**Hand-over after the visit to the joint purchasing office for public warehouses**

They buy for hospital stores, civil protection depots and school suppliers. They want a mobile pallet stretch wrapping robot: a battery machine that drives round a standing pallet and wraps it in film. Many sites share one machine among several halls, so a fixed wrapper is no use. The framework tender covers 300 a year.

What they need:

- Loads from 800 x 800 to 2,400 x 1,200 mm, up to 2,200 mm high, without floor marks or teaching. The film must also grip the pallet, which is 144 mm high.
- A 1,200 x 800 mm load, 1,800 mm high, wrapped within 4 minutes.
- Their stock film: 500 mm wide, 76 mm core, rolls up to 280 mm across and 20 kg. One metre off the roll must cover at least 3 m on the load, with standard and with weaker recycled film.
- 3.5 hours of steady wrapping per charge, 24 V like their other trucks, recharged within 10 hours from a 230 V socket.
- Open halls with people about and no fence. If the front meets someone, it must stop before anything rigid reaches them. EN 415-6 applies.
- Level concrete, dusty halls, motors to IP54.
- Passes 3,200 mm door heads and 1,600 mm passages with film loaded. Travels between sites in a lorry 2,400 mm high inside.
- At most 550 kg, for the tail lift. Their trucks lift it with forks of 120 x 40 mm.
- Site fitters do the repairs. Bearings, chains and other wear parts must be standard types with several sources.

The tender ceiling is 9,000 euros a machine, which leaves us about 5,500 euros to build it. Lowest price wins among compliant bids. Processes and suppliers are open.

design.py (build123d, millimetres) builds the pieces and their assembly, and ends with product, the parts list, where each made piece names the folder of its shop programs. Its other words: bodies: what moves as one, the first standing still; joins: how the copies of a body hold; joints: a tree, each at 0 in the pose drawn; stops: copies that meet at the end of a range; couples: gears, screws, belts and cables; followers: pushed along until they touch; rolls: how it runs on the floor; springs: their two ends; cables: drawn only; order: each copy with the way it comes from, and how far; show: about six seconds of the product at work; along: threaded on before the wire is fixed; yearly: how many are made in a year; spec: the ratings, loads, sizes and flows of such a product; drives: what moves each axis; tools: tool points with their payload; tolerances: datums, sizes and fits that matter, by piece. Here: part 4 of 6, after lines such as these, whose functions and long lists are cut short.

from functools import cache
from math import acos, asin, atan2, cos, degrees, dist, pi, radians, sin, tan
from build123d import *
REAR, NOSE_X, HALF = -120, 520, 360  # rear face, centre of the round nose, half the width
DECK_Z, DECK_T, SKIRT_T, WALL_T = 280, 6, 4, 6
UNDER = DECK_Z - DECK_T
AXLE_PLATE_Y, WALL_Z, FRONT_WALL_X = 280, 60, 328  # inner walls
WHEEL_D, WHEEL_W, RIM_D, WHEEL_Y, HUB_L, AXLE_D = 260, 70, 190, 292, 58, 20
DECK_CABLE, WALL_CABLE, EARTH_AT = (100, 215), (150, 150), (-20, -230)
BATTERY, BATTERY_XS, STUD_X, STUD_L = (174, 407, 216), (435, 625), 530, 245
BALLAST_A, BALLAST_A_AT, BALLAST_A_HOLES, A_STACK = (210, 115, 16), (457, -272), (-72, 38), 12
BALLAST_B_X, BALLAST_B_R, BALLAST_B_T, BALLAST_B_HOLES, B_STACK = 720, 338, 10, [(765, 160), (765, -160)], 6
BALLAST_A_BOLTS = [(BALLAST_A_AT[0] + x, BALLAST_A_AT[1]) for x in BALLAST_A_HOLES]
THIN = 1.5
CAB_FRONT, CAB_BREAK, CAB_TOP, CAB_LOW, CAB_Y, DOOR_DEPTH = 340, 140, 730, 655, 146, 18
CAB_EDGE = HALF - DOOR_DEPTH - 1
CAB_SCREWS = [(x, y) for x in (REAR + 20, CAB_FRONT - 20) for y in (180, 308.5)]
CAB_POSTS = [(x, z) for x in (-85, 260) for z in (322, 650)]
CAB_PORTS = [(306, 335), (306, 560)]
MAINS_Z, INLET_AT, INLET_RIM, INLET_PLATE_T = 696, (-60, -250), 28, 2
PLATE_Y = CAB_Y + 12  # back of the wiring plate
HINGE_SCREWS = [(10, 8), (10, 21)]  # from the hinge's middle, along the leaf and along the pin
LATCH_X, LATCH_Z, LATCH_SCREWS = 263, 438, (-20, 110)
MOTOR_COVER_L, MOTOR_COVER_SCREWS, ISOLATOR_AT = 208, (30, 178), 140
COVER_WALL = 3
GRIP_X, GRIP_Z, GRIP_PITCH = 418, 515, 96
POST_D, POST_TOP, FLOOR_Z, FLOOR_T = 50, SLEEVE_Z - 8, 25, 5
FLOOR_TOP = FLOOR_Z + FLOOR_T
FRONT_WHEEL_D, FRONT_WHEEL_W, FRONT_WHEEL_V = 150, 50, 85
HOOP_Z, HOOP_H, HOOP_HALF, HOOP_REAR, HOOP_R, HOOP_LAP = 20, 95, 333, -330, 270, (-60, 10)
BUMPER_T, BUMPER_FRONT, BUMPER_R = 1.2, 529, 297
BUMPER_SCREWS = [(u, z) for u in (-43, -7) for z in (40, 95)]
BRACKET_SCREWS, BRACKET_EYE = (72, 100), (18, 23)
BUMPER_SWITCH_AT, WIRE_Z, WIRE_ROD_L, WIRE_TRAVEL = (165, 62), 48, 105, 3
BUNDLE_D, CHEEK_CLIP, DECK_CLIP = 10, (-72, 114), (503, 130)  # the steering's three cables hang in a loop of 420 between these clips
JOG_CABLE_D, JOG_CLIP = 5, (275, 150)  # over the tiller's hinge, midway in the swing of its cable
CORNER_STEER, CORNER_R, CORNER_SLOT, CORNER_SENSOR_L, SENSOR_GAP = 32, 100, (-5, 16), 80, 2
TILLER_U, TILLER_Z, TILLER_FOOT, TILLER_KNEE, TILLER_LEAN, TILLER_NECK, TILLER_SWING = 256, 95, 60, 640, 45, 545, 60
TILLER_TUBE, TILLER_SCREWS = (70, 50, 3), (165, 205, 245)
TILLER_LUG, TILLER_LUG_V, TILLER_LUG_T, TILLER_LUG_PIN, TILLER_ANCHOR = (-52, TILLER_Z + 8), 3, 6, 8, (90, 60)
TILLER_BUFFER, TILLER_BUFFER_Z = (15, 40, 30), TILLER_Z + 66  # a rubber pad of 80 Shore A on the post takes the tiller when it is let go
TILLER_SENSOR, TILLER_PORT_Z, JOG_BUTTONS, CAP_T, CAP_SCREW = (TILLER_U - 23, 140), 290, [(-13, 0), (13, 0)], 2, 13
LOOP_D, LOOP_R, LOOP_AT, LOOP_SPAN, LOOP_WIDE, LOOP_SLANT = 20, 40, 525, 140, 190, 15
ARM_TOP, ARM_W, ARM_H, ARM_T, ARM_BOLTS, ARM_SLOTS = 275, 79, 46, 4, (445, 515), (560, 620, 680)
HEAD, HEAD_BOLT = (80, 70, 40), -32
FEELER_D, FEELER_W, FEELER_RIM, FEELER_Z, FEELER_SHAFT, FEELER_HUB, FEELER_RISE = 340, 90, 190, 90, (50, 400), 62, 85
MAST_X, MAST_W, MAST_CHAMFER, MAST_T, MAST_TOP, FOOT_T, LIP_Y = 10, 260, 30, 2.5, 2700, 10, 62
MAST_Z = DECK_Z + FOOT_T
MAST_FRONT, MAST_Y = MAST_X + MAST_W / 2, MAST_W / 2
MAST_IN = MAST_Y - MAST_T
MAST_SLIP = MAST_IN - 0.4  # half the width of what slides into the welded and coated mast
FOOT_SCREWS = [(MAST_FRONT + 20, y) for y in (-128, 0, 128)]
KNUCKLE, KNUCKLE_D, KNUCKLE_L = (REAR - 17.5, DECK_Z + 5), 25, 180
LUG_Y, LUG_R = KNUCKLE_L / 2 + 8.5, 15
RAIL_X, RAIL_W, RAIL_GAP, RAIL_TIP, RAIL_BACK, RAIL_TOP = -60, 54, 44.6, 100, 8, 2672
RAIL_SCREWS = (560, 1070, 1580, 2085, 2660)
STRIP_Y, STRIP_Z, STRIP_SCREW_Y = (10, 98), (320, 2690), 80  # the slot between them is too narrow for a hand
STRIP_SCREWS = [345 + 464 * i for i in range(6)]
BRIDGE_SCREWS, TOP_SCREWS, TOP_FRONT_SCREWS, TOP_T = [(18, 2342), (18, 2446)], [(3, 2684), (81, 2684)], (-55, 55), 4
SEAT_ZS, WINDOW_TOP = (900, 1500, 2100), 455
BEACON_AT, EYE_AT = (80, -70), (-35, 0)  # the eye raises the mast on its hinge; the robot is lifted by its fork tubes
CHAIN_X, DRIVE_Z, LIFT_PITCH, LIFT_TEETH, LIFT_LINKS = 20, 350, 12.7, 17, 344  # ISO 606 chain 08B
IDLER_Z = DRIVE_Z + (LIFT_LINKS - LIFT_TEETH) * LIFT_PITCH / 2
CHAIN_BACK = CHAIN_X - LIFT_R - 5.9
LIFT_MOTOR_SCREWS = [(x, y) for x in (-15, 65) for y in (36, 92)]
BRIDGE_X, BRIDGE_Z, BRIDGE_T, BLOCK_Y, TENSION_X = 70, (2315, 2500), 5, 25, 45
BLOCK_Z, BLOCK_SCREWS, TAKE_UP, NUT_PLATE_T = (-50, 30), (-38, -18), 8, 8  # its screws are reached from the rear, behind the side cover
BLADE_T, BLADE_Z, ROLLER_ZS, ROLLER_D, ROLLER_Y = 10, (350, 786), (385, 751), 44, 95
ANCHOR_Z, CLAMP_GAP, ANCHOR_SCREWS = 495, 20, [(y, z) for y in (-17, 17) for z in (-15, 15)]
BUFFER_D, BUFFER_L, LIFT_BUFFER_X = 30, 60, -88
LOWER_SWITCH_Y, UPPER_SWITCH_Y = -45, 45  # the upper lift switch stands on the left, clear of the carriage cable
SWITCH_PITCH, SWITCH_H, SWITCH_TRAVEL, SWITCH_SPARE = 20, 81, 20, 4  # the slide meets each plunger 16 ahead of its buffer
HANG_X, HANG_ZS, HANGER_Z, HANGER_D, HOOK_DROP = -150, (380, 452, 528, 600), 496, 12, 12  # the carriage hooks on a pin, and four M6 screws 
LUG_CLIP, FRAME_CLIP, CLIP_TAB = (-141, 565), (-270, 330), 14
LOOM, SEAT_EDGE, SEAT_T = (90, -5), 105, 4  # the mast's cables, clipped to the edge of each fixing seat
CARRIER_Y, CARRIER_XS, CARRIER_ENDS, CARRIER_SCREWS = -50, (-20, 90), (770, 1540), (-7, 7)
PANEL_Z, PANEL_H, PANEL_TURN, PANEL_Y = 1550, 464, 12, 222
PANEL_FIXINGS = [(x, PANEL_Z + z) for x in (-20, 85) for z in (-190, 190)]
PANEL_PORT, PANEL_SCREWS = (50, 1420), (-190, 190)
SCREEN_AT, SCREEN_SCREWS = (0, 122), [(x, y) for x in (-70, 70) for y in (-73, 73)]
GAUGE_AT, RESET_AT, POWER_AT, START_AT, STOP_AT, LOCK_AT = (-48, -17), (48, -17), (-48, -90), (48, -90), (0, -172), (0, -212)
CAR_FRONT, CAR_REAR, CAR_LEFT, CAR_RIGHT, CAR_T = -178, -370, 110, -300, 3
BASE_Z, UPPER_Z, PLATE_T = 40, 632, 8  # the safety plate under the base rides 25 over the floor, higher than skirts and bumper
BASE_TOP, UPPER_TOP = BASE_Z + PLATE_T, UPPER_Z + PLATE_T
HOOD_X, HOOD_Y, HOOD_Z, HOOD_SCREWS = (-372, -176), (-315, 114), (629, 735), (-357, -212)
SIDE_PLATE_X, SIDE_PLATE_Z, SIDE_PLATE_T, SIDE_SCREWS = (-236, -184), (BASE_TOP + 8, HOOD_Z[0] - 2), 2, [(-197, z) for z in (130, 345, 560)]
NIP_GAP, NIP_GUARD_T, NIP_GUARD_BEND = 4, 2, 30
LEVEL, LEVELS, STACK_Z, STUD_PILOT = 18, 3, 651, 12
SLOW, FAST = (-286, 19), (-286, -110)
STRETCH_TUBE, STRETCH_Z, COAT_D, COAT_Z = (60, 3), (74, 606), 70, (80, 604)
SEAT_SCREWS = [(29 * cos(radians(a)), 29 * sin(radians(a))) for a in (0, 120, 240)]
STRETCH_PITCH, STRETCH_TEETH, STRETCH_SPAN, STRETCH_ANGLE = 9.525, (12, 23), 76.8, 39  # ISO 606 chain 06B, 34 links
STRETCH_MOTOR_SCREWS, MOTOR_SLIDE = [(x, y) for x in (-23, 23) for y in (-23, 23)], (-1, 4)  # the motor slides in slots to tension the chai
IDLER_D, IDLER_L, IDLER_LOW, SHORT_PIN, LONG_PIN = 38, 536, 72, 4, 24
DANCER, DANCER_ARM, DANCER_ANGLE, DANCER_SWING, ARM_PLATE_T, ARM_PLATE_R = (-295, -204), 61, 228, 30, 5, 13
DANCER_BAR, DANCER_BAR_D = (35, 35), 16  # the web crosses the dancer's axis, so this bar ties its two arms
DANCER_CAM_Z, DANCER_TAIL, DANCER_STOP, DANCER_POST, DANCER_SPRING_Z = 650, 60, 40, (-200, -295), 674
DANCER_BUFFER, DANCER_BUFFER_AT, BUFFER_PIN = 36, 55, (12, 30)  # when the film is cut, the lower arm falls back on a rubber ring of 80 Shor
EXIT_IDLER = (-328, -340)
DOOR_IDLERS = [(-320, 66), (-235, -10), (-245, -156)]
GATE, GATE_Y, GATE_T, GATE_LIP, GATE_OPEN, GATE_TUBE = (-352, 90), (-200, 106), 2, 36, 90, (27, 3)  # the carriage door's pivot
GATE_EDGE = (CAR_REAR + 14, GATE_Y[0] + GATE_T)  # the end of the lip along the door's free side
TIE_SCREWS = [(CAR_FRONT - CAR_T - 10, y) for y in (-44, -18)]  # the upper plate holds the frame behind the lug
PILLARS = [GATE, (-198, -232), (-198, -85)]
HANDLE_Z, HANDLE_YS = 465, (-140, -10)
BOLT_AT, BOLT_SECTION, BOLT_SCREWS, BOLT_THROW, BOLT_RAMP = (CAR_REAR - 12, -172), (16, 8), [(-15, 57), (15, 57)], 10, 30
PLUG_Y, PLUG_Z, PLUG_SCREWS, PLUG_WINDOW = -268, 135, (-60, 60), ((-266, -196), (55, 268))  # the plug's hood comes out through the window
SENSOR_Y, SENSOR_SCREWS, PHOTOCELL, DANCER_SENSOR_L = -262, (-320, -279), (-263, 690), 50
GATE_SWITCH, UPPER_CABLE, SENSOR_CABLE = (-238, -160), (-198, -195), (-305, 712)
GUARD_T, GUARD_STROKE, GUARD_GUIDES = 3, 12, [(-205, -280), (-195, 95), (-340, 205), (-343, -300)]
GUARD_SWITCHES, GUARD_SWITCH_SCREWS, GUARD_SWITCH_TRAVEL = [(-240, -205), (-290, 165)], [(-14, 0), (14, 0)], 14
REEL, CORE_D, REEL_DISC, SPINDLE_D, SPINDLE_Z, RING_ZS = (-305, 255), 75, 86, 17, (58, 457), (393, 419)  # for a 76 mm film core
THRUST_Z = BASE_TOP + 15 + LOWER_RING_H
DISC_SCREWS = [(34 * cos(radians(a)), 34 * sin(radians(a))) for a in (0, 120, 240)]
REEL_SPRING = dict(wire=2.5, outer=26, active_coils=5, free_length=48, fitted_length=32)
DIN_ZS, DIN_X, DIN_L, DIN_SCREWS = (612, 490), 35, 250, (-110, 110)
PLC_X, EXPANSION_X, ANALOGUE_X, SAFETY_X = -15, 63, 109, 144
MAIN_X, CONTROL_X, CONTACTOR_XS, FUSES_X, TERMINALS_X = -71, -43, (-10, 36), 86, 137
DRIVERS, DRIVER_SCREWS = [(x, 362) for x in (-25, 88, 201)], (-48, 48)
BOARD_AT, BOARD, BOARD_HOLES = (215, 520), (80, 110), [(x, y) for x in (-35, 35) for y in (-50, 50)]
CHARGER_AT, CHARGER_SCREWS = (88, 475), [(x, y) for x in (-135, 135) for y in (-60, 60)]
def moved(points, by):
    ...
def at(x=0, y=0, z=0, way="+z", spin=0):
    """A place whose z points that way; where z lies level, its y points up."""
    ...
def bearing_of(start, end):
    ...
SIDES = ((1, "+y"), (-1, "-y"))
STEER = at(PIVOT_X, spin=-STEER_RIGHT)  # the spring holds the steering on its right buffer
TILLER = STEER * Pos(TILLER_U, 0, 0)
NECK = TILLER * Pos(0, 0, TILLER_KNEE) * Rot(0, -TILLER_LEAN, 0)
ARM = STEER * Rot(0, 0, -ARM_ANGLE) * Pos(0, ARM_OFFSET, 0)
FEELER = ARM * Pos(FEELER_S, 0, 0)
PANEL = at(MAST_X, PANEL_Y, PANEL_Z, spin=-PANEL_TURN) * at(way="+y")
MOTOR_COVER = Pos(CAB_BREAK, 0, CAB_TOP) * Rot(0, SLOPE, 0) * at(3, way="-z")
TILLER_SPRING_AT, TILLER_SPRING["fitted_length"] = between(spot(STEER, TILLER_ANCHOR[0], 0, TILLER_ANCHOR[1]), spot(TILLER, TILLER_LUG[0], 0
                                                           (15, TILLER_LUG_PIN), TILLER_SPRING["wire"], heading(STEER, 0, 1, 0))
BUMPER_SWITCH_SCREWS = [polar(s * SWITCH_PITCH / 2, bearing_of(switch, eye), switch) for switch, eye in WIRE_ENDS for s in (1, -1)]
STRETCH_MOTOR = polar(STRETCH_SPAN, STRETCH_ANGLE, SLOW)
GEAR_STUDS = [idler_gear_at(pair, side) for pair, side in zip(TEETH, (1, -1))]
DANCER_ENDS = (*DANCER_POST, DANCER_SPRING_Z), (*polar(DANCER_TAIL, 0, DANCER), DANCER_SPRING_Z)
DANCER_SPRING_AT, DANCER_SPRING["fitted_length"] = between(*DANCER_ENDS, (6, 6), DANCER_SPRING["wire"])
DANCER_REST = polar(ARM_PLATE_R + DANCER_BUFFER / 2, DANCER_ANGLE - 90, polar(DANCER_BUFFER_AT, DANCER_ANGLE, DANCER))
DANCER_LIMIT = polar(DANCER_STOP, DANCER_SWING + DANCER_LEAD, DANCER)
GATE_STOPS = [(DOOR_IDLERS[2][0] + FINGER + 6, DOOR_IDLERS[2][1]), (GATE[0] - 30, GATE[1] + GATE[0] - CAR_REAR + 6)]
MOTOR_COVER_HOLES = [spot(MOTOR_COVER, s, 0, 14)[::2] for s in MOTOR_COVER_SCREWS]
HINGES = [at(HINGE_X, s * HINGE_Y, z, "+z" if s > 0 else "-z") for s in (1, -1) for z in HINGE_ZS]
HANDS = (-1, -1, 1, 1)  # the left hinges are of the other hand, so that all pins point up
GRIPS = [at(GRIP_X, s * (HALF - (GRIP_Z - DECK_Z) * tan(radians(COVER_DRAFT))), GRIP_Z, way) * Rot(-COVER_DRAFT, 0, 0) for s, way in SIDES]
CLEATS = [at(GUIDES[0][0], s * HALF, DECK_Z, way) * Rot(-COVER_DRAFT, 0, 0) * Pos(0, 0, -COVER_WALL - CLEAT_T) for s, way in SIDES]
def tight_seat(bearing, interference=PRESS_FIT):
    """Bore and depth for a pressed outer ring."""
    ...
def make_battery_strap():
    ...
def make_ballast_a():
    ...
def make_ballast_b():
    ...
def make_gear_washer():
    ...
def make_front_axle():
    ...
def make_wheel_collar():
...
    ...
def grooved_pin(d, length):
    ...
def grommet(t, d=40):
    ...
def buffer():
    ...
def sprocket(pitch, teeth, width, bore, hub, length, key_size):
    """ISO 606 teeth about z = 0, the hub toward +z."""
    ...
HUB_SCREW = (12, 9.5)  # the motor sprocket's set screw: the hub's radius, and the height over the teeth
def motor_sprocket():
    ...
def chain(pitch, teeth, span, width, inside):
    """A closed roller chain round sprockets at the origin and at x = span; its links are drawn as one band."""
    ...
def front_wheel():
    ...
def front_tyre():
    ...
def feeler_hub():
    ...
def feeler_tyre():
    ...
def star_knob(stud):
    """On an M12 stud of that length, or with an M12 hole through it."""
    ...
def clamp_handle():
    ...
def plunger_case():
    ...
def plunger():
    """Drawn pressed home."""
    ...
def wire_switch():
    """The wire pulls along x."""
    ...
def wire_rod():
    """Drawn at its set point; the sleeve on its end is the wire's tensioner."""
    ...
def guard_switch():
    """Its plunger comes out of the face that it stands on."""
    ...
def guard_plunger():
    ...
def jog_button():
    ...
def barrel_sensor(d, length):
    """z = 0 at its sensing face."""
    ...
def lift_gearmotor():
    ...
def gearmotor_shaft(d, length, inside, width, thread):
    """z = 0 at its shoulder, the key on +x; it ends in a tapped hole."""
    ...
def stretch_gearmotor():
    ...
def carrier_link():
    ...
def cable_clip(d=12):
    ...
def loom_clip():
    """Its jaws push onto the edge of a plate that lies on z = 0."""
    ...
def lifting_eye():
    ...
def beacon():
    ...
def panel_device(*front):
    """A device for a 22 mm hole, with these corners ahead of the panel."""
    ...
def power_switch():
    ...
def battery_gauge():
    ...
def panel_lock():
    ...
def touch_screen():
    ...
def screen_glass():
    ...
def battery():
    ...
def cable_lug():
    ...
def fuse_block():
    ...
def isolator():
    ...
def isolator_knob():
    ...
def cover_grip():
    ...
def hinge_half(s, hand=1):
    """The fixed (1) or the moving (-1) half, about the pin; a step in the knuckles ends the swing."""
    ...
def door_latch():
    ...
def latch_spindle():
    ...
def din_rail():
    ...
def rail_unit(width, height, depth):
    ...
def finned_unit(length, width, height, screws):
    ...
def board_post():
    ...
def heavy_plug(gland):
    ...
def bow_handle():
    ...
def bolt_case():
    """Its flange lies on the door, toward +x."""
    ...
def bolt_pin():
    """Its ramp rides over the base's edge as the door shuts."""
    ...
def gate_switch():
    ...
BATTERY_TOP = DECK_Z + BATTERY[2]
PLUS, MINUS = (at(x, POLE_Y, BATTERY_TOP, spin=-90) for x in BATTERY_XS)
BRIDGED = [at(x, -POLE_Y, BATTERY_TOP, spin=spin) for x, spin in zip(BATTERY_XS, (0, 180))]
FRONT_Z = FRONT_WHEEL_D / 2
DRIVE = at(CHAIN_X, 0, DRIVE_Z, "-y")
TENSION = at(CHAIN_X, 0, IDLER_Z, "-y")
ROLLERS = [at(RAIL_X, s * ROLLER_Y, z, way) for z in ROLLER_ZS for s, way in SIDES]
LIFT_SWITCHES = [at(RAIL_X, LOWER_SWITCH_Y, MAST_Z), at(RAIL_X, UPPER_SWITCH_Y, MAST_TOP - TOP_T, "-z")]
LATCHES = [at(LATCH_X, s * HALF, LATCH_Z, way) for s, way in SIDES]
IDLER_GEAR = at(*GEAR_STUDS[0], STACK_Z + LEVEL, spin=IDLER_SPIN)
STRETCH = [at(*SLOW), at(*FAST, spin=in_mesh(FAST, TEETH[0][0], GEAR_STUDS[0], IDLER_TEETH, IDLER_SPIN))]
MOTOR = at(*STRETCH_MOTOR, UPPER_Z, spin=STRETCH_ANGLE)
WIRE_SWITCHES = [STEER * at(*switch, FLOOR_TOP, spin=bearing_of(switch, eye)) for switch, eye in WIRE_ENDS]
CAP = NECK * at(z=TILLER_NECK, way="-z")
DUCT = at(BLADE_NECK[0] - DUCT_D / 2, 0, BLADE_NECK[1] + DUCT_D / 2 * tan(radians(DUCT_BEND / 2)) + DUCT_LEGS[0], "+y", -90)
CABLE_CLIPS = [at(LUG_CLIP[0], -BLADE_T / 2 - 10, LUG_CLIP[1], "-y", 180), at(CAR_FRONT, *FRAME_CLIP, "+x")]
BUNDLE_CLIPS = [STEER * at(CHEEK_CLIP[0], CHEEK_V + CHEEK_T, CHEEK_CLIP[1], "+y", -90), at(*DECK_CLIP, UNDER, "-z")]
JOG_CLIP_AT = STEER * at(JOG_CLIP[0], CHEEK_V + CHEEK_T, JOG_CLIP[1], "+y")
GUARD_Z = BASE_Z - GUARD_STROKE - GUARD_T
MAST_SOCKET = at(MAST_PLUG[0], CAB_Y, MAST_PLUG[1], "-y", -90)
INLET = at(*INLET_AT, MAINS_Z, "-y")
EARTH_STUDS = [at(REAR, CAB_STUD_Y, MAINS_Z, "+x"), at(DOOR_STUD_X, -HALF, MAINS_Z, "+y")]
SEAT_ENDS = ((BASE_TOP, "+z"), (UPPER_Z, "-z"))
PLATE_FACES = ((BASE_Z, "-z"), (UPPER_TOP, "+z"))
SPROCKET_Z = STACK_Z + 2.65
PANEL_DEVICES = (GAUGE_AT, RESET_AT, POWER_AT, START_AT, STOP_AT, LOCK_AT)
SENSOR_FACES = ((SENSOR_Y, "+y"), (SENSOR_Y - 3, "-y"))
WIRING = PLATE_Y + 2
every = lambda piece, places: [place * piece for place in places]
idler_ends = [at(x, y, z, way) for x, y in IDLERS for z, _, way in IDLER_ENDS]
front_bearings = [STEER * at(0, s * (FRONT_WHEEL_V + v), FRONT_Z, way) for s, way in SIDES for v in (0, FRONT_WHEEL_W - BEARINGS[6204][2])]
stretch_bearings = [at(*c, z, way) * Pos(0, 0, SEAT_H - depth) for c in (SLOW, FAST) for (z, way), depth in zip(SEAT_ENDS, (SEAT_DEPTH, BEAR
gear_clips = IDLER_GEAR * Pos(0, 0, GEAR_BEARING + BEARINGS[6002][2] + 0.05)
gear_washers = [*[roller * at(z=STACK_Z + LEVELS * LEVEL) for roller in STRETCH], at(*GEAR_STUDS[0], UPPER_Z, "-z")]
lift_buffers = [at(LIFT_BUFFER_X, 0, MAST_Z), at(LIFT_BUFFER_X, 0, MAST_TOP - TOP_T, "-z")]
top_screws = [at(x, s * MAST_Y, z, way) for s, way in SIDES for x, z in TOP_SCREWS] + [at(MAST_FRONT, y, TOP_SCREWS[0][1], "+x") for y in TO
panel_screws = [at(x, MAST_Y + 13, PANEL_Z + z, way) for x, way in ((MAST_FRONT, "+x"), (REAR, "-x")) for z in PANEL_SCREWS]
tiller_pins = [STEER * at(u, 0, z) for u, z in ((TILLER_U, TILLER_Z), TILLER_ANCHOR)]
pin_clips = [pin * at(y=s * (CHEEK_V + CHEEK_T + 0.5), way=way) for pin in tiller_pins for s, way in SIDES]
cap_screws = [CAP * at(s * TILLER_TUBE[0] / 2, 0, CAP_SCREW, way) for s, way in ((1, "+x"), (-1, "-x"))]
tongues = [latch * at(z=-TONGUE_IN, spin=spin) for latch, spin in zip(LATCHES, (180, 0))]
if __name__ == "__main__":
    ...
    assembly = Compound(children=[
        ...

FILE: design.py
        STEER * at(z=FRONT_Z, way="-y") * make_front_axle(),  # Front axle-1
        STEER * at(-AXLE_D / 2 - 12, 0, FRONT_Z, "-x") * set_screw(8, 12),  # Axle set screw-1
        *every(make_wheel_collar(), [STEER * at(0, s * POST_D / 2, FRONT_Z, way) for s, way in SIDES]),  # Wheel collar
        *every(front_wheel(), front_bearings[::2]),  # Front hub
        *every(front_tyre(), front_bearings[::2]),  # Front tyre
        *every(inner_ring(6204), front_bearings),  # Front bearing inner
        *every(outer_ring(6204), front_bearings),  # Front bearing outer
        *every(circlip(20), [place * Pos(0, 0, FRONT_WHEEL_W + 0.2) for place in front_bearings[::2]]),  # Front circlip
        STEER * make_bumper(),  # Bumper-1
        *every(make_bumper_clamp(), [STEER * at(y=v, way="-y") for v in (HOOP_HALF - SKIRT_T - BUMPER_T, SKIRT_T + BUMPER_T + 6 - HOOP_HALF)]),  # Bumper clamp
        *every(button_screw(6, 12), [STEER * at(u, s * HOOP_HALF, z, way) for s, way in SIDES for u, z in BUMPER_SCREWS]),  # Bumper screw
        STEER * at(BUMPER_FRONT - BUMPER_T, way="-x") * make_bumper_bracket(),  # Bumper bracket-1
        *every(ring(6.4, 18, 1.6), [STEER * at(BUMPER_FRONT, 0, z, "+x") for z in BRACKET_SCREWS]),  # Bracket washer
        *every(clinch_nut(6), [STEER * at(BUMPER_FRONT - BUMPER_T - 3, 0, z, "-x") for z in BRACKET_SCREWS]),  # Bracket nut
        *every(button_screw(6, 12), [STEER * at(BUMPER_FRONT + 1.6, 0, z, "+x") for z in BRACKET_SCREWS]),  # Bracket screw
        *every(wire_switch(), WIRE_SWITCHES),  # Bumper switch
        *every(wire_rod(), [switch * at(z=WIRE_Z - FLOOR_TOP, way="+x") for switch in WIRE_SWITCHES]),  # Bumper switch rod

        *every(sunk_screw(5, 16), [STEER * at(u, v, FLOOR_Z, "-z") for u, v in BUMPER_SWITCH_SCREWS]),  # Bumper switch screw
        *every(cable_clip(BUNDLE_D), BUNDLE_CLIPS),  # Bundle clip
        JOG_CLIP_AT * cable_clip(JOG_CABLE_D),  # Jog cable clip-1
        *every(button_screw(5, 6), [place * Pos(CLIP_TAB, 0, 1.5) for place in (JOG_CLIP_AT, *BUNDLE_CLIPS)]),  # Short clip screw

        TILLER * make_tiller_post(),  # Tiller post-1
        NECK * make_tiller_neck(),  # Tiller neck-1
        CAP * make_tiller_cap(),  # Tiller cap-1
        *every(clinch_nut(4), [place * at(z=CAP_HALF[0] - CAP_T - TILLER_TUBE[0] / 2, way="-z") for place in cap_screws]),  # Tiller cap nut
        *every(button_screw(4, 8), cap_screws),  # Tiller cap screw
        *every(jog_button(), [CAP * at(x, y, 0, "-z") for x, y in JOG_BUTTONS]),  # Jog button
        *every(nut(16, 19, 4), [CAP * at(x, y, CAP_T) for x, y in JOG_BUTTONS]),  # Jog button nut
        TILLER * at(TILLER_TUBE[2] - TILLER_TUBE[0] / 2, 0, TILLER_PORT_Z, "-x") * grommet(TILLER_TUBE[2], 18),  # Tiller grommet-1
        *every(make_tiller_lug(), [TILLER * at(y=v, way="-y") for v in (TILLER_LUG_V + TILLER_LUG_T, -TILLER_LUG_V)]),  # Tiller lug
        TILLER * at(-TILLER_TUBE[0] / 2, 0, TILLER_BUFFER_Z, "-x") * make_tiller_buffer(),  # Tiller buffer-1
        TILLER * at(TILLER_LUG[0], 10, TILLER_LUG[1], "-y") * grooved_pin(TILLER_LUG_PIN, 20),  # Tiller spring pin-1
        TILLER_SPRING_AT * make_tiller_spring(),  # Tiller spring-1
        STEER * at(TILLER_SENSOR[0], TILLER_TUBE[1] / 2 + SENSOR_GAP, TILLER_SENSOR[1], "+y") * barrel_sensor(12, 50),  # Tiller sensor-1
        *every(make_tiller_grip(), [NECK * at(0, s * TILLER_TUBE[1] / 2, LOOP_AT, way, 180) for s, way in ((1, "-x"), (-1, "+x"))]),  # Tiller grip
        TILLER * make_tiller_block(),  # Tiller block-1
        *every(button_screw(6, 16), [TILLER * at(TILLER_TUBE[0] / 2, 0, z, "+x") for z in TILLER_SCREWS]),  # Tiller screw
        *every(make_tiller_pin(), [pin * at(way="-y") for pin in tiller_pins]),  # Tiller pin
        *every(ring(15.1, 28, 2), [TILLER * at(0, s * TILLER_TUBE[1] / 2, TILLER_Z, way) for s, way in SIDES]),  # Tiller thrust washer
        *every(circlip(15), [*pin_clips, *[TENSION * Pos(0, 0, z) for z in (4.55, -BLOCK_Y - 13.7)], gear_clips]),  # Pin circlip

        ARM * at(z=ARM_TOP, way="-z") * make_feeler_arm(),  # Feeler arm-1
        *every(hex_bolt(10, 16), [ARM * at(s, 0, ARM_TOP) for s in ARM_BOLTS]),  # Arm bolt
        FEELER * at(z=ARM_TOP - ARM_T) * make_feeler_head(),  # Feeler head-1
        FEELER * at(HEAD_BOLT, ARM_W / 2, ARM_TOP - ARM_T - HEAD[2] / 2 - 2, "+y") * hex_bolt(10, 100),  # Head bolt-1
        FEELER * at(HEAD_BOLT, -ARM_W / 2, ARM_TOP - ARM_T - HEAD[2] / 2 - 2, "-y") * lock_nut(10),  # Head nut-1
        FEELER * at(36.5, 0, ARM_TOP - ARM_T - HEAD[2] / 2, "+x", -90) * clamp_handle(),  # Clamp handle-1
        FEELER * make_feeler_shaft(),  # Feeler shaft-1
        *every(circlip(25), [FEELER * at(z=z) for z in FEELER_CLIPS]),  # Feeler circlip
        *every(ring(25.2, 37, 2), [FEELER * at(z=z) for z in (FEELER_CLIPS[0] + 1.2, FEELER_CLIPS[1] - 2)]),  # Feeler washer
        FEELER * at(z=FEELER_Z) * feeler_hub(),  # Feeler hub-1
        FEELER * at(z=FEELER_Z) * feeler_tyre(),  # Feeler tyre-1
        FEELER * at(z=FEELER_SHAFT[1] + 28) * star_knob(55),  # Feeler knob-1

        *every(make_ballast_a(), [at(*BALLAST_A_AT, DECK_Z + i * BALLAST_A[2]) for i in range(A_STACK)]),  # Ballast A
        *every(make_ballast_b(), [at(z=DECK_Z + i * BALLAST_B_T) for i in range(B_STACK)]),  # Ballast B
        *every(hex_bolt(10, 220), [at(x, y, DECK_Z + A_STACK * BALLAST_A[2]) for x, y in BALLAST_A_BOLTS]),  # Long ballast bolt
        *every(hex_bolt(10, 80), [at(x, y, DECK_Z + B_STACK * BALLAST_B_T) for x, y in BALLAST_B_HOLES]),  # Short ballast bolt
        *every(lock_nut(10), [at(x, y, UNDER, "-z") for x, y in BALLAST_A_BOLTS + BALLAST_B_HOLES]),  # Ballast nut
        *every(battery(), [at(x, 0, DECK_Z) for x in BATTERY_XS]),  # Battery
        PLUS * fuse_block(),  # Battery fuse block-1
        *every(cable_lug(), [MINUS, *BRIDGED]),  # Battery lug
        *every(hex_bolt(8, 12), [pole * Pos(0, 0, 2) for pole in (PLUS, MINUS, *BRIDGED)]),  # Terminal bolt
        *every(ring(6.4, 13, 1.6), [at(*EARTH_AT, DECK_Z), *[stud * Pos(0, 0, THIN) for stud in EARTH_STUDS]]),  # Earth lug
        at(*EARTH_AT, DECK_Z + 1.6) * cap_screw(6, 8),  # Earth screw-1
        *every(clinch_stud(6, 12), EARTH_STUDS),  # Earth stud
        *every(nut(6), [stud * Pos(0, 0, THIN + 1.6) for stud in EARTH_STUDS]),  # Earth nut
        at(STUD_X, 0, BATTERY_TOP) * make_battery_strap(),  # Battery strap-1
        at(STUD_X, 0, BATTERY_TOP + 3) * star_knob(0),  # Battery knob-1
        at() * make_battery_cover(),  # Battery cover-1
        *every(make_cover_cleat(), CLEATS),  # Cover cleat
        *every(cover_grip(), GRIPS),  # Cover grip
        *every(button_screw(5, 12), [grip * at(s * GRIP_PITCH / 2, 0, -COVER_WALL, "-z") for grip in GRIPS for s in (1, -1)]),  # Grip screw

        at() * make_mast_left(),  # Mast left-1
        at() * make_mast_right(),  # Mast right-1
        at(z=DECK_Z) * make_mast_foot(),  # Mast foot-1
        at(KNUCKLE[0], 0, KNUCKLE[1], "-y") * make_mast_knuckle(),  # Mast knuckle-1
        at(KNUCKLE[0], LUG_Y, KNUCKLE[1], "+y") * hex_bolt(12, 220),  # Mast hinge bolt-1
        *every(cap_screw(12, 35), [at(x, y, MAST_Z) for x, y in FOOT_SCREWS]),  # Mast screw
        at(KNUCKLE[0], -LUG_Y, KNUCKLE[1], "-y") * lock_nut(12),  # Mast nut-1
        *every(make_fixing_seat(), [at(z=z) for z in SEAT_ZS]),  # Fixing seat
        *every(loom_clip(), [at(*LOOM, z) for z in SEAT_ZS]),  # Loom clip
        at(CARRIER_XS[1] + 10, CARRIER_Y, CARRIER_ENDS[1], "+x") * make_carrier_plate(),  # Carrier plate-1
        *every(make_guide_rail(), [at(RAIL_X, MAST_IN, spin=180), at(RAIL_X, -MAST_IN)]),  # Guide rail
        *every(button_screw(6, 10), [at(RAIL_X, s * MAST_Y, z, way) for s, way in SIDES for z in RAIL_SCREWS]),  # Rail screw
        *every(make_mast_side_cover(), [at(REAR - THIN, way="+x"), at(REAR, way="-x")]),  # Mast side cover
        *every(clinch_nut(5), [at(REAR + MAST_T, s * STRIP_SCREW_Y, z, "+x") for s in (1, -1) for z in STRIP_SCREWS]),  # Side cover nut
        *every(button_screw(5, 8), [at(REAR - THIN, s * STRIP_SCREW_Y, z, "-x") for s in (1, -1) for z in STRIP_SCREWS]),  # Side cover screw
        at(z=MAST_TOP, way="-z") * make_mast_top(),  # Mast top-1
        *every(clinch_nut(6), [place * at(z=MAST_SLIP - MAST_Y - TOP_T, way="-z") for place in top_screws]),  # Top nut
        *every(button_screw(6, 12), top_screws),  # Top screw
        at(*EYE_AT, MAST_TOP) * lifting_eye(),  # Lifting eye-1
        at(*EYE_AT, MAST_TOP - TOP_T, "-z") * nut(16),  # Eye nut-1
        at(*BEACON_AT, MAST_TOP) * beacon(),  # Beacon-1
        at(*BEACON_AT, MAST_TOP + 140) * ring(20, 62, 48),  # Beacon lens-1
        *every(buffer(), lift_buffers),  # Buffer
        lift_buffers[0] * Pos(0, 0, 12) * cap_screw(8, 20),  # Buffer screw-1
        lift_buffers[1] * Pos(0, 0, 12) * cap_screw(8, 25),  # Top buffer screw-1
        at(LIFT_BUFFER_X, 0, MAST_TOP) * nut(8),  # Top buffer nut-1
        *every(plunger_case(), LIFT_SWITCHES),  # Lift limit switch
        *every(plunger(), [LIFT_SWITCHES[0] * Pos(0, 0, SWITCH_SPARE), LIFT_SWITCHES[1] * Pos(0, 0, SWITCH_TRAVEL)]),  # Switch plunger
        *every(sunk_screw(5, 20), [at(x, y, DECK_Z, "-z") for x, y in lift_switch_holes(LOWER_SWITCH_Y)]),  # Lower switch screw
        *every(button_screw(5, 12), [at(x, y, MAST_TOP) for x, y in lift_switch_holes(UPPER_SWITCH_Y)]),  # Upper switch screw
        at() * lift_gearmotor(),  # Lift gearmotor-1
        DRIVE * at(z=-20.4, spin=180) * gearmotor_shaft(20, 23.5, 79.6, 6, 8),  # Lift gearmotor shaft-1
        *every(sunk_screw(8, 25), [at(x, y, DECK_Z, "-z") for x, y in LIFT_MOTOR_SCREWS]),  # Lift motor screw
        at(CHAIN_X, 0, DRIVE_Z, "+y") * sprocket(LIFT_PITCH, LIFT_TEETH, 7.2, 20, 44, 24, 6),  # Lift sprocket-1
        DRIVE * at(spin=90) * chain(LIFT_PITCH, (LIFT_TEETH, LIFT_TEETH), IDLER_Z - DRIVE_Z, 17, 7.75),  # Lift chain-1
        at(BRIDGE_X + BRIDGE_T, way="-x") * make_idler_bridge(),  # Idler bridge-1
        *every(button_screw(8, 10), [at(x, s * MAST_Y, z, way) for s, way in SIDES for x, z in BRIDGE_SCREWS]),  # Bridge screw
        at(CHAIN_X, BLOCK_Y, IDLER_Z) * make_tension_block(),  # Tension block-1
        at(BRIDGE_X + BRIDGE_T, BLOCK_Y, IDLER_Z, "+x") * make_nut_plate(),  # Nut plate-1
        *every(cap_screw(8, 90), [at(0, BLOCK_Y, IDLER_Z + z, "-x") for z in BLOCK_SCREWS]),  # Block screw
        at(TENSION_X, BLOCK_Y, BRIDGE_Z[1]) * hex_bolt(10, 65),  # Tension screw-1
        at(TENSION_X, BLOCK_Y, BRIDGE_Z[1] - BRIDGE_T, "-z") * nut(10),  # Tension nut-1
        TENSION * make_sprocket_shaft(),  # Sprocket shaft-1
        TENSION * sprocket(LIFT_PITCH, LIFT_TEETH, 7.2, tight_seat(6002)[0], 44, 11.1, 0),  # Idler sprocket-1
        TENSION * Pos(0, 0, -4.5) * inner_ring(6002),  # Sprocket bearing inner-1
        TENSION * Pos(0, 0, -4.5) * outer_ring(6002),  # Sprocket bearing outer-1
        *every(bore_circlip(32), [TENSION * Pos(0, 0, 4.55), gear_clips]),  # Sprocket circlip
        at(y=BLADE_T / 2, way="-y") * make_slide_blade(),  # Slide blade-1
        at(HANG_X, BLADE_T / 2, HANGER_Z, "-y") * grooved_pin(HANGER_D, 20),  # Hanger pin-1
        DUCT * make_cable_duct(),  # Cable duct-1
        *every(make_slide_axle(), [at(RAIL_X, 0, z, "-y") for z in ROLLER_ZS]),  # Slide axle
        *every(make_guide_roller(), ROLLERS),  # Guide roller
        *every(circlip(16), [place * Pos(0, 0, 19.2) for place in ROLLERS]),  # Roller circlip
        at(CHAIN_BACK - 10, 0, ANCHOR_Z, "+x") * make_chain_anchor(),  # Chain anchor-1
        at(CHAIN_BACK + CLAMP_GAP, 0, ANCHOR_Z, "+x") * make_chain_clamp(),  # Chain clamp-1
        at(CHAIN_BACK, 3, ANCHOR_Z, "-y") * make_chain_comb(),  # Chain comb-1
        *every(make_clamp_bar(), [at(CHAIN_BACK, y, ANCHOR_Z, "+x") for y, _ in ANCHOR_SCREWS[::2]]),  # Clamp bar
        *every(cap_screw(5, 25), [at(CHAIN_BACK - 10, y, ANCHOR_Z + z, "-x") for y, z in ANCHOR_SCREWS]),  # Chain clamp screw
        at(CARRIER_XS[0] - 15, 0, CARRIER_ENDS[0], "+x") * make_carrier_arm(),  # Carrier arm-1
        *every(carrier_link(), [at(CARRIER_XS[0] - 10, CARRIER_Y, CARRIER_ENDS[0] + 6, "+x"), at(CARRIER_XS[1] + 10, CARRIER_Y, CARRIER_ENDS[1], "-x")]),  # Carrier end link
        *every(button_screw(5, 8), [at(x, CARRIER_Y + y, z, way) for x, z, way in ((CARRIER_XS[0] - 7, CARRIER_ENDS[0] + 6, "+x"), (CARRIER_XS[1] + 7, CARRIER_ENDS[1], "-x")) for y in CARRIER_SCREWS]),  # Carrier screw
        *every(cable_clip(), CABLE_CLIPS),  # Cable clip
        *every(button_screw(5, 10), [place * Pos(CLIP_TAB, 0, 1.5) for place in CABLE_CLIPS]),  # Cable clip screw

        at(MAST_X, MAST_Y, PANEL_Z, "+y") * make_panel_box(),  # Panel box-1
        *every(clinch_nut(6), [at(x, MAST_IN, z, "-y") for x, z in PANEL_FIXINGS]),  # Panel box nut
        *every(button_screw(6, 10), [at(x, MAST_Y + 2, z, "+y") for x, z in PANEL_FIXINGS]),  # Panel box screw
        at(MAST_X, 0, PANEL_Z) * make_control_panel(),  # Control panel-1
        *every(clinch_nut(4), [place * at(z=-THIN - 2, way="-z") for place in panel_screws]),  # Panel nut
        *every(button_screw(4, 8), panel_screws),  # Panel screw
        PANEL * at(*SCREEN_AT) * touch_screen(),  # Touch screen-1
        PANEL * at(*SCREEN_AT) * screen_glass(),  # Screen glass-1
        *every(button_screw(3, 6), [PANEL * at(x, y, -THIN, "-z") for x, y in moved(SCREEN_SCREWS, SCREEN_AT)]),  # Screen screw
        PANEL * at(*GAUGE_AT) * battery_gauge(),  # Battery gauge-1
        PANEL * at(*RESET_AT) * panel_device((30, 0), (30, 9), (24, 9), (24, 13, 2), (0, 13)),  # Reset button-1
        PANEL * at(*POWER_AT) * power_switch(),  # Power switch-1
        PANEL * at(*START_AT) * panel_device((30, 0), (30, 9), (24, 9), (24, 13, 2), (0, 13)),  # Start button-1
        PANEL * at(*STOP_AT) * panel_device((30, 0), (30, 10), (20, 10), (20, 20), (42, 20), (42, 33, 8), (0, 33)),  # Emergency stop button-1
        PANEL * at(*LOCK_AT) * panel_lock(),  # Panel key switch-1
        *every(nut(22, 27, 5), [*[PANEL * at(x, y, -THIN, "-z") for x, y in PANEL_DEVICES], at(*BEACON_AT, MAST_TOP - TOP_T, "-z"), MOTOR_COVER * at(ISOLATOR_AT, 0, 2), INLET * at(z=-INLET_PLATE_T, way="-z")]),  # Ring nut

        at(way="-y") * make_left_cabinet(),  # Left cabinet-1
        at(way="-y") * make_right_cabinet(),  # Right cabinet-1
        *every(make_cabinet_wall(), [at(y=y, way="-y") for y in (CAB_Y + THIN, -CAB_Y)]),  # Cabinet wall
        *every(make_latch_keeper(), [at(CAB_FRONT - THIN, y, LATCH_Z, "-y") for y in (CAB_EDGE, 3 - CAB_EDGE)]),  # Latch keeper
        at(y=INLET_AT[1] + INLET_PLATE_T, way="-y") * make_inlet_plate(),  # Inlet plate-1
        *every(ring(6.4, 12, 1.6), [at(x, s * y, DECK_Z + THIN) for s in (1, -1) for x, y in CAB_SCREWS]),  # Cabinet washer
        *every(cap_screw(6, 10), [at(x, s * y, DECK_Z + THIN + 1.6) for s in (1, -1) for x, y in CAB_SCREWS]),  # Cabinet screw
        *every(ring(5, 7.1, 12), [at(x, s * CAB_Y, z, way) for s, way in SIDES for x, z in CAB_POSTS]),  # Plate standoff
        *every(grommet(THIN), [at(x, s * CAB_Y, z, way) for s, way in SIDES for x, z in CAB_PORTS]),  # Cabinet grommet
        at(PANEL_PORT[0], MAST_IN, PANEL_PORT[1], "+y") * grommet(MAST_T),  # Mast grommet-1
        at(*DECK_CABLE, UNDER) * grommet(DECK_T),  # Deck grommet-1
        at(FRONT_WALL_X, *WALL_CABLE, "+x") * grommet(SKIRT_T),  # Wall grommet-1
        MAST_SOCKET * heavy_plug(38),  # Mast plug-1
        INLET * panel_device((36, 0), (36, 12, 3), (0, 12)),  # Mains inlet-1
        at(y=HALF, way="-y") * make_left_door(),  # Left door-1
        at(y=-HALF, way="-y") * make_right_door(),  # Right door-1
        *every(hinge_half(1, -1), HINGES[:2]),  # Left hinge pin leaf
        *every(hinge_half(-1, -1), HINGES[:2]),  # Left hinge door leaf
        *every(hinge_half(1), HINGES[2:]),  # Hinge pin leaf
        *every(hinge_half(-1), HINGES[2:]),  # Hinge door leaf
        *every(sheet_screw(4.2, 9.5, 8, 3), [hinge * at(4, -s * a, s * b * hand, "-x") for s in (1, -1) for hinge, hand in zip(HINGES, HANDS) for a, b in HINGE_SCREWS]),  # Hinge screw
        *every(door_latch(), LATCHES),  # Door latch
        *every(latch_spindle(), LATCHES),  # Latch spindle
        *every(make_latch_tongue(), tongues),  # Latch tongue
        *every(button_screw(5, 8), [*[latch * at(0, z, -THIN, "-z") for latch in LATCHES for z in LATCH_SCREWS], *[tongue * at(way="-z") for tongue in tongues]]),  # Latch screw
        MOTOR_COVER * make_motor_cover(),  # Motor cover-1
        *every(clinch_nut(5), [at(x, s * (2 - CAB_Y), z, way) for s, way in SIDES for x, z in MOTOR_COVER_HOLES]),  # Motor cover nut
        *every(button_screw(5, 8), [at(x, s * (CAB_Y + THIN), z, way) for s, way in SIDES for x, z in MOTOR_COVER_HOLES]),  # Motor cover screw
        MOTOR_COVER * at(ISOLATOR_AT, way="-z") * isolator(),  # Battery isolator-1
        MOTOR_COVER * at(ISOLATOR_AT, way="-z") * isolator_knob(),  # Isolator knob-1

        at(y=WIRING, way="-y") * make_wiring_plate(),  # Wiring plate-1
        at(y=-PLATE_Y, way="-y") * make_charger_plate(),  # Charger plate-1
        *every(clinch_nut(4), [at(x, PLATE_Y, z, "-y") for x, z in DIN_HOLES + DRIVER_HOLES]),  # Wiring plate nut
        *every(clinch_nut(3), [at(x, PLATE_Y, z, "-y") for x, z in moved(BOARD_HOLES, BOARD_AT)]),  # Board post nut
        *every(clinch_nut(4), [at(x, -PLATE_Y, z, "+y") for x, z in moved(CHARGER_SCREWS, CHARGER_AT)]),  # Charger plate nut
        *every(button_screw(5, 8), [at(x, s * WIRING, z, way) for s, way in SIDES for x, z in CAB_POSTS]),  # Plate screw
        *every(din_rail(), [at(DIN_X, WIRING, z, "+y") for z in DIN_ZS]),  # DIN rail
        *every(button_screw(4, 8), [at(x, WIRING + 1, z, "+y") for x, z in DIN_HOLES]),  # DIN rail screw
        at(PLC_X, WIRING, DIN_ZS[0], "+y") * rail_unit(110, 90, 82),  # PLC-1
        at(EXPANSION_X, WIRING, DIN_ZS[0], "+y") * rail_unit(45, 90, 82),  # Expansion module-1
        at(ANALOGUE_X, WIRING, DIN_ZS[0], "+y") * rail_unit(45, 90, 82),  # Analogue module-1
        at(SAFETY_X, WIRING, DIN_ZS[0], "+y") * rail_unit(22.5, 90, 100),  # Safety relay-1
        at(MAIN_X, WIRING, DIN_ZS[1], "+y") * rail_unit(36, 82, 76),  # Main breaker-1
        at(CONTROL_X, WIRING, DIN_ZS[1], "+y") * rail_unit(18, 82, 76),  # Control breaker-1
        *every(rail_unit(45, 82, 100), [at(x, WIRING, DIN_ZS[1], "+y") for x in CONTACTOR_XS]),  # Contactor
        at(FUSES_X, WIRING, DIN_ZS[1], "+y") * rail_unit(54, 82, 66),  # Branch fuses-1
        at(TERMINALS_X, WIRING, DIN_ZS[1], "+y") * rail_unit(45, 60, 52),  # Terminal block-1
        *every(finned_unit(108, 80, 45, tuple((x, 0) for x in DRIVER_SCREWS)), [at(x, WIRING, z, "+y") for x, z in DRIVERS]),  # Motor driver
        at(CHARGER_AT[0], -WIRING, CHARGER_AT[1], "-y") * finned_unit(282, 150, 85, tuple(CHARGER_SCREWS)),  # Charger-1
        *every(button_screw(4, 8), [*[at(x, WIRING + 3, z, "+y") for x, z in DRIVER_HOLES], *[at(x, -WIRING - 3, z, "-y") for x, z in moved(CHARGER_SCREWS, CHARGER_AT)]]),  # Unit screw
        *every(board_post(), [at(x, WIRING, z, "+y") for x, z in moved(BOARD_HOLES, BOARD_AT)]),  # Board post
        at(BOARD_AT[0], WIRING + 10, BOARD_AT[1], "+y") * make_relay_board(),  # Relay board-1
        *every(button_screw(3, 6), [at(x, WIRING + 11.6, z, "+y") for x, z in moved(BOARD_HOLES, BOARD_AT)]),  # Board screw

        at() * make_carriage_frame(),  # Carriage frame-1
        at() * make_nip_guard(),  # Nip guard-1
        at(y=CAR_LEFT + NIP_GUARD_T + SIDE_PLATE_T, way="-y") * make_side_plate(),  # Side plate-1
        *every(clinch_nut(5), [*[at(x, CAR_LEFT - CAR_T, z, "-y") for x, z in SIDE_SCREWS], CABLE_CLIPS[1] * at(CLIP_TAB, 0, -CAR_T, "-z")]),  # Frame nut
        *every(button_screw(5, 10), [at(x, CAR_LEFT + NIP_GUARD_T + SIDE_PLATE_T, z, "+y") for x, z in SIDE_SCREWS]),  # Side plate screw
        at(z=BASE_Z) * make_carriage_base(),  # Carriage base-1
        at(z=GUARD_Z) * make_safety_plate(),  # Safety plate-1
        *every(make_plate_guide(), [at(x, y, GUARD_Z + GUARD_T) for x, y in GUARD_GUIDES]),  # Plate guide
        *every(sunk_screw(4, 12), [at(x, y, GUARD_Z, "-z") for x, y in GUARD_GUIDES]),  # Guide screw with thread lock
        *every(guard_switch(), [at(x, y, BASE_TOP) for x, y in GUARD_SWITCHES]),  # Plate switch
        *every(guard_plunger(), [at(x, y, BASE_TOP) for x, y in GUARD_SWITCHES]),  # Plate switch plunger
        *every(sunk_screw(5, 20), [at(x, y, BASE_Z, "-z") for x, y in GUARD_SWITCH_HOLES]),  # Plate switch screw
        at(y=-BLADE_T / 2, way="-y") * make_carriage_lug(),  # Carriage lug-1
        at(z=UPPER_Z - 20) * make_carriage_tie(),  # Carriage tie-1
        *every(sunk_screw(6, 20), [at(x, y, UPPER_TOP) for x, y in TIE_SCREWS]),  # Tie screw
        *every(cap_screw(6, 20), [at(HANG_X, BLADE_T / 2, z, "+y") for z in HANG_ZS]),  # Carriage screw
        at(z=UPPER_Z) * make_upper_plate(),  # Upper plate-1
        at(*UPPER_CABLE, UPPER_Z) * grommet(PLATE_T, 18),  # Upper plate grommet-1
        *every(make_pillar(), [at(x, y, BASE_TOP) for x, y in PILLARS]),  # Pillar
        *every(sunk_screw(6, 20), [at(x, y, z, way) for z, way in PLATE_FACES for x, y in [*PILLARS, EXIT_IDLER]]),  # Pillar screw

        at(z=HOOD_Z[1], way="-z") * make_carriage_hood(),  # Carriage hood-1
        *every(button_screw(4, 10), [at(x, y, UPPER_Z + PLATE_T / 2, way) for y, way in zip(HOOD_Y, ("-y", "+y")) for x in HOOD_SCREWS]),  # Hood screw
        *every(make_bearing_seat(), [at(*c, z, way) for z, way in SEAT_ENDS for c in (SLOW, FAST)]),  # Bearing seat
        *every(sunk_screw(5, 20), [at(x, y, z, way) for z, way in PLATE_FACES for c in (SLOW, FAST) for x, y in moved(SEAT_SCREWS, c)]),  # Seat screw
        *every(make_roller_tube(), [roller * at(z=STRETCH_Z[0]) for roller in STRETCH]),  # Roller tube
        *every(make_roller_plug(), [roller * at(z=z, way=way) for roller in STRETCH for z, way in zip(STRETCH_Z, ("-z", "+z"))]),  # Roller plug
        *every(make_lower_journal(), [roller * at(z=STRETCH_Z[0], way="-z") for roller in STRETCH]),  # Lower journal
        *every(make_upper_journal(), [roller * at(z=STRETCH_Z[1]) for roller in STRETCH]),  # Upper journal
        *every(make_roller_sleeve(), [roller * at(z=COAT_Z[0]) for roller in STRETCH]),  # Roller sleeve
        *every(inner_ring(6203), stretch_bearings),  # Roller bearing inner
        *every(outer_ring(6203), stretch_bearings),  # Roller bearing outer
        *every(key(5, GEAR_KEY[1] - GEAR_KEY[0]), [roller * at(4.5, 0, GEAR_KEY[0]) for roller in STRETCH]),  # Gear key
        STRETCH[0] * at(z=SPROCKET_Z) * sprocket(STRETCH_PITCH, STRETCH_TEETH[1], 5.3, 15, 40, LEVEL, 5),  # Roller sprocket-1
        STRETCH[0] * at(z=STACK_Z + LEVEL) * make_gear_80(),  # Gear 80-1
        STRETCH[0] * at(z=STACK_Z + 2 * LEVEL) * make_gear_77(),  # Gear 77-1
        STRETCH[1] * at(z=STACK_Z + LEVEL) * make_pinion_20(),  # Pinion 20-1
        STRETCH[1] * at(z=STACK_Z + 2 * LEVEL) * make_pinion_23(),  # Pinion 23-1
        STRETCH[1] * at(z=STACK_Z) * make_gear_spacer(),  # Gear spacer-1
        at(*GEAR_STUDS[0], UPPER_TOP) * make_gear_stud(),  # Gear stud-1
        IDLER_GEAR * make_idler_gear(),  # Idler gear-1
        IDLER_GEAR * Pos(0, 0, GEAR_BEARING) * inner_ring(6002),  # Gear bearing inner-1
        IDLER_GEAR * Pos(0, 0, GEAR_BEARING) * outer_ring(6002),  # Gear bearing outer-1
        *every(make_gear_washer(), gear_washers),  # Gear washer
        *every(button_screw(6, 16), [place * Pos(0, 0, 3) for place in gear_washers]),  # Gear screw with thread lock
        MOTOR * stretch_gearmotor(),  # Stretch gearmotor-1
        at(*STRETCH_MOTOR, STACK_Z) * gearmotor_shaft(12, 15.5, 53, 4, 6),  # Stretch gearmotor shaft-1
        *every(ring(6.4, 12, 1.6), [MOTOR * at(x, y, PLATE_T) for x, y in STRETCH_MOTOR_SCREWS]),  # Stretch motor washer
        *every(button_screw(6, 20), [MOTOR * at(x, y, PLATE_T + 1.6) for x, y in STRETCH_MOTOR_SCREWS]),  # Stretch motor screw
        at(*STRETCH_MOTOR, SPROCKET_Z) * motor_sprocket(),  # Motor sprocket-1
        at(*STRETCH_MOTOR, SPROCKET_Z) * at(0, *HUB_SCREW, "+y") * set_screw(5, 6),  # Sprocket set screw-1
        at(*STRETCH_MOTOR, SPROCKET_Z, spin=STRETCH_ANGLE + 180) * chain(STRETCH_PITCH, STRETCH_TEETH, STRETCH_SPAN, 13.5, 5.72),  # Stretch chain-1
        *every(make_idler(), idler_ends[::2]),  # Idler
        *every(inner_ring(6201), idler_ends),  # Idler bearing inner
        *every(outer_ring(6201), idler_ends),  # Idler bearing outer
        *every(make_long_idler_pin(), idler_ends[:2]),  # Long idler pin
        *every(make_short_idler_pin(), idler_ends[2:]),  # Short idler pin
        *every(button_screw(6, 12), [end * at(z=-SHORT_PIN - t, way="-z") for end, t in zip(idler_ends[2:], [GATE_T] * 6 + [ARM_PLATE_T] * 2)]),  # Idler screw
        at(*DANCER) * make_dancer_shaft(),  # Dancer shaft-1
        at(*DANCER) * make_dancer_stub(),  # Dancer stub-1
        at(*DANCER, spin=DANCER_ANGLE) * at(*DANCER_BAR) * make_dancer_bar(),  # Dancer bar-1
        *every(make_dancer_arm(), [at(*DANCER, z, spin=DANCER_ANGLE) for z in ARM_ZS]),  # Dancer arm
        *every(make_dancer_bush(), [at(*DANCER, z, way) for z, way in SEAT_ENDS]),  # Dancer bush
        at(*DANCER, DANCER_CAM_Z) * make_dancer_cam(),  # Dancer cam-1
        at(DANCER[0], DANCER[1] + 18, DANCER_CAM_Z + 5, "+y") * set_screw(5, 16),  # Cam set screw-1
        at(*DANCER_LIMIT, UPPER_Z) * grooved_pin(8, 28),  # Dancer stop-1
        at(*DANCER_REST, BASE_Z) * grooved_pin(*BUFFER_PIN),  # Buffer pin-1
        at(*DANCER_REST, BASE_TOP) * make_dancer_buffer(),  # Dancer buffer-1
        DANCER_SPRING_AT * make_dancer_spring(),  # Dancer spring-1
        at(*DANCER_POST, UPPER_TOP) * make_spring_post(),  # Spring post-1
        at(*DANCER_POST, UPPER_Z, "-z") * sunk_screw(6, 20),  # Spring post screw-1
        at(*DANCER_ENDS[1][:2], DANCER_SPRING_Z + 8) * cap_screw(6, 30),  # Cam post-1
        at(*DANCER_ENDS[1][:2], DANCER_CAM_Z + 10) * nut(6),  # Post nut-1
        at(y=SENSOR_Y, way="-y") * make_sensor_bracket(),  # Sensor bracket-1
        at(SENSOR_CABLE[0], SENSOR_Y, SENSOR_CABLE[1], "-y") * grommet(3, 18),  # Sensor grommet-1
        *every(button_screw(5, 12), [at(x, SENSOR_Y - 22, UPPER_TOP + 3) for x in SENSOR_SCREWS]),  # Sensor bracket screw
        at(DANCER[0], DANCER[1] - 35, DANCER_CAM_Z + 7, "-y") * barrel_sensor(12, DANCER_SENSOR_L),  # Dancer sensor-1
        at(PHOTOCELL[0], HOOD_Y[0] + 5, PHOTOCELL[1], "+y") * barrel_sensor(18, 66),  # Height photocell-1
        *every(nut(18, 24, 4), [at(PHOTOCELL[0], y, PHOTOCELL[1], way) for y, way in SENSOR_FACES]),  # Photocell nut
        at(CAR_FRONT - CAR_T, PLUG_Y, PLUG_Z, "-x") * heavy_plug(26),  # Carriage plug-1
        *every(button_screw(5, 12), [*[at(CAR_FRONT, PLUG_Y, PLUG_Z + z, "+x") for z in PLUG_SCREWS], *[MAST_SOCKET * at(0, y, -THIN, "-z") for y in PLUG_SCREWS]]),  # Plug screw
        at(CAR_REAR, way="+x") * make_carriage_door(),  # Carriage door-1
        at(*GATE, GATE_Z[0] + GATE_T) * make_door_tube(),  # Door tube-1
        at(*GATE_EDGE, spin=bearing_of(GATE_EDGE, DOOR_IDLERS[2])) * at(way="-y") * make_exit_guard(),  # Exit guard-1
        *every(make_door_bush(), [at(*GATE, z, way) for z, way in SEAT_ENDS]),  # Door bush
        *every(grooved_pin(12, 30), [at(x, y, BASE_Z) for x, y in GATE_STOPS]),  # Door stop
        at(CAR_REAR, sum(HANDLE_YS) / 2, HANDLE_Z, "-x") * bow_handle(),  # Door handle-1
        *every(button_screw(6, 12), [at(CAR_REAR + GATE_T, y, HANDLE_Z, "+x") for y in HANDLE_YS]),  # Handle screw
        at(*BOLT_AT, BASE_Z) * bolt_case(),  # Door bolt case-1
        at(*BOLT_AT, BASE_Z) * bolt_pin(),  # Door bolt-1
        *every(clinch_nut(4), [at(CAR_REAR + GATE_T, BOLT_AT[1] + y, BASE_Z + z, "+x") for y, z in BOLT_SCREWS]),  # Door bolt nut
        *every(button_screw(4, 8), [at(CAR_REAR - 3, BOLT_AT[1] + y, BASE_Z + z, "-x") for y, z in BOLT_SCREWS]),  # Door bolt screw
        at(*GATE_SWITCH, UPPER_Z, "-z") * gate_switch(),  # Door switch-1
        *every(button_screw(4, 16), [at(GATE_SWITCH[0], GATE_SWITCH[1] + y, UPPER_TOP) for y in (-11, 11)]),  # Door switch screw
        at(*REEL, BASE_TOP) * make_friction_seat(),  # Friction seat-1
        at(*REEL) * make_reel_spindle(),  # Reel spindle-1
        at(*REEL, BASE_Z, "-z") * sunk_screw(8, 35),  # Spindle screw with thread lock-1
        at(*REEL, BASE_TOP + 8) * make_friction_lining(),  # Friction lining-1
        at(*REEL, BASE_TOP + 11) * make_brake_disc(),  # Brake disc-1
        *every(sunk_screw(4, 16), [at(x, y, BASE_TOP + 11, "-z") for x, y in moved(DISC_SCREWS, REEL)]),  # Disc screw
        at(*REEL, BASE_TOP + 15) * make_lower_reel_ring(),  # Lower reel ring-1
        at(*REEL, BASE_TOP + 15) * inner_ring(6005),  # Reel bearing inner-1
        at(*REEL, BASE_TOP + 15) * outer_ring(6005),  # Reel bearing outer-1
        at(*REEL, THRUST_Z) * ring(17.2, 30, 2),  # Reel thrust race-1
        at(*REEL, THRUST_Z + 2) * ring(17.05, 30, 2),  # Reel thrust cage-1
        at(*REEL, THRUST_Z + 4) * make_reel_spring(),  # Reel spring-1
        *every(make_upper_reel_ring(), [at(*REEL, z) for z in RING_ZS]),  # Upper reel ring
        *every(make_adjusting_ring(), [at(*REEL, z) for z in (THRUST_Z + 4 + REEL_SPRING["fitted_length"], RING_ZS[0] - 12, RING_ZS[1] + 26)]),  # Adjusting ring
        *every(set_screw(6, 8), [at(REEL[0] + SPINDLE_D / 2 + 8, REEL[1], z + 6, "+x") for z in (THRUST_Z + 4 + REEL_SPRING["fitted_length"], RING_ZS[0] - 12, RING_ZS[1] + 26)]),  # Ring set screw
    ])


# ---- The product
BLUE, BLACK, ZINC, BRIGHT = "#2c3fa0 paint", "black plastic", "zinc steel", "aluminium"
STEEL, SHEET, SHAFT, FREE = "mild steel S235", "steel DC01", "steel C45", "free-cutting steel 11SMnPb30"


def made(material, finish, names):
    return {name: {"folder": name.lower().replace(" ", "_"), "material": material, "finish": finish} for name in names.split(", ")}


def standard(what, names, **more):
    return {name: {"bought": what, **more} for name in names.split(", ")}


def unit(what, material, finish, grams, *threads, **more):
    return {"bought": what, "material": material, "finish": finish, "grams": grams, **({"threads": list(threads)} if threads else {}), **more}
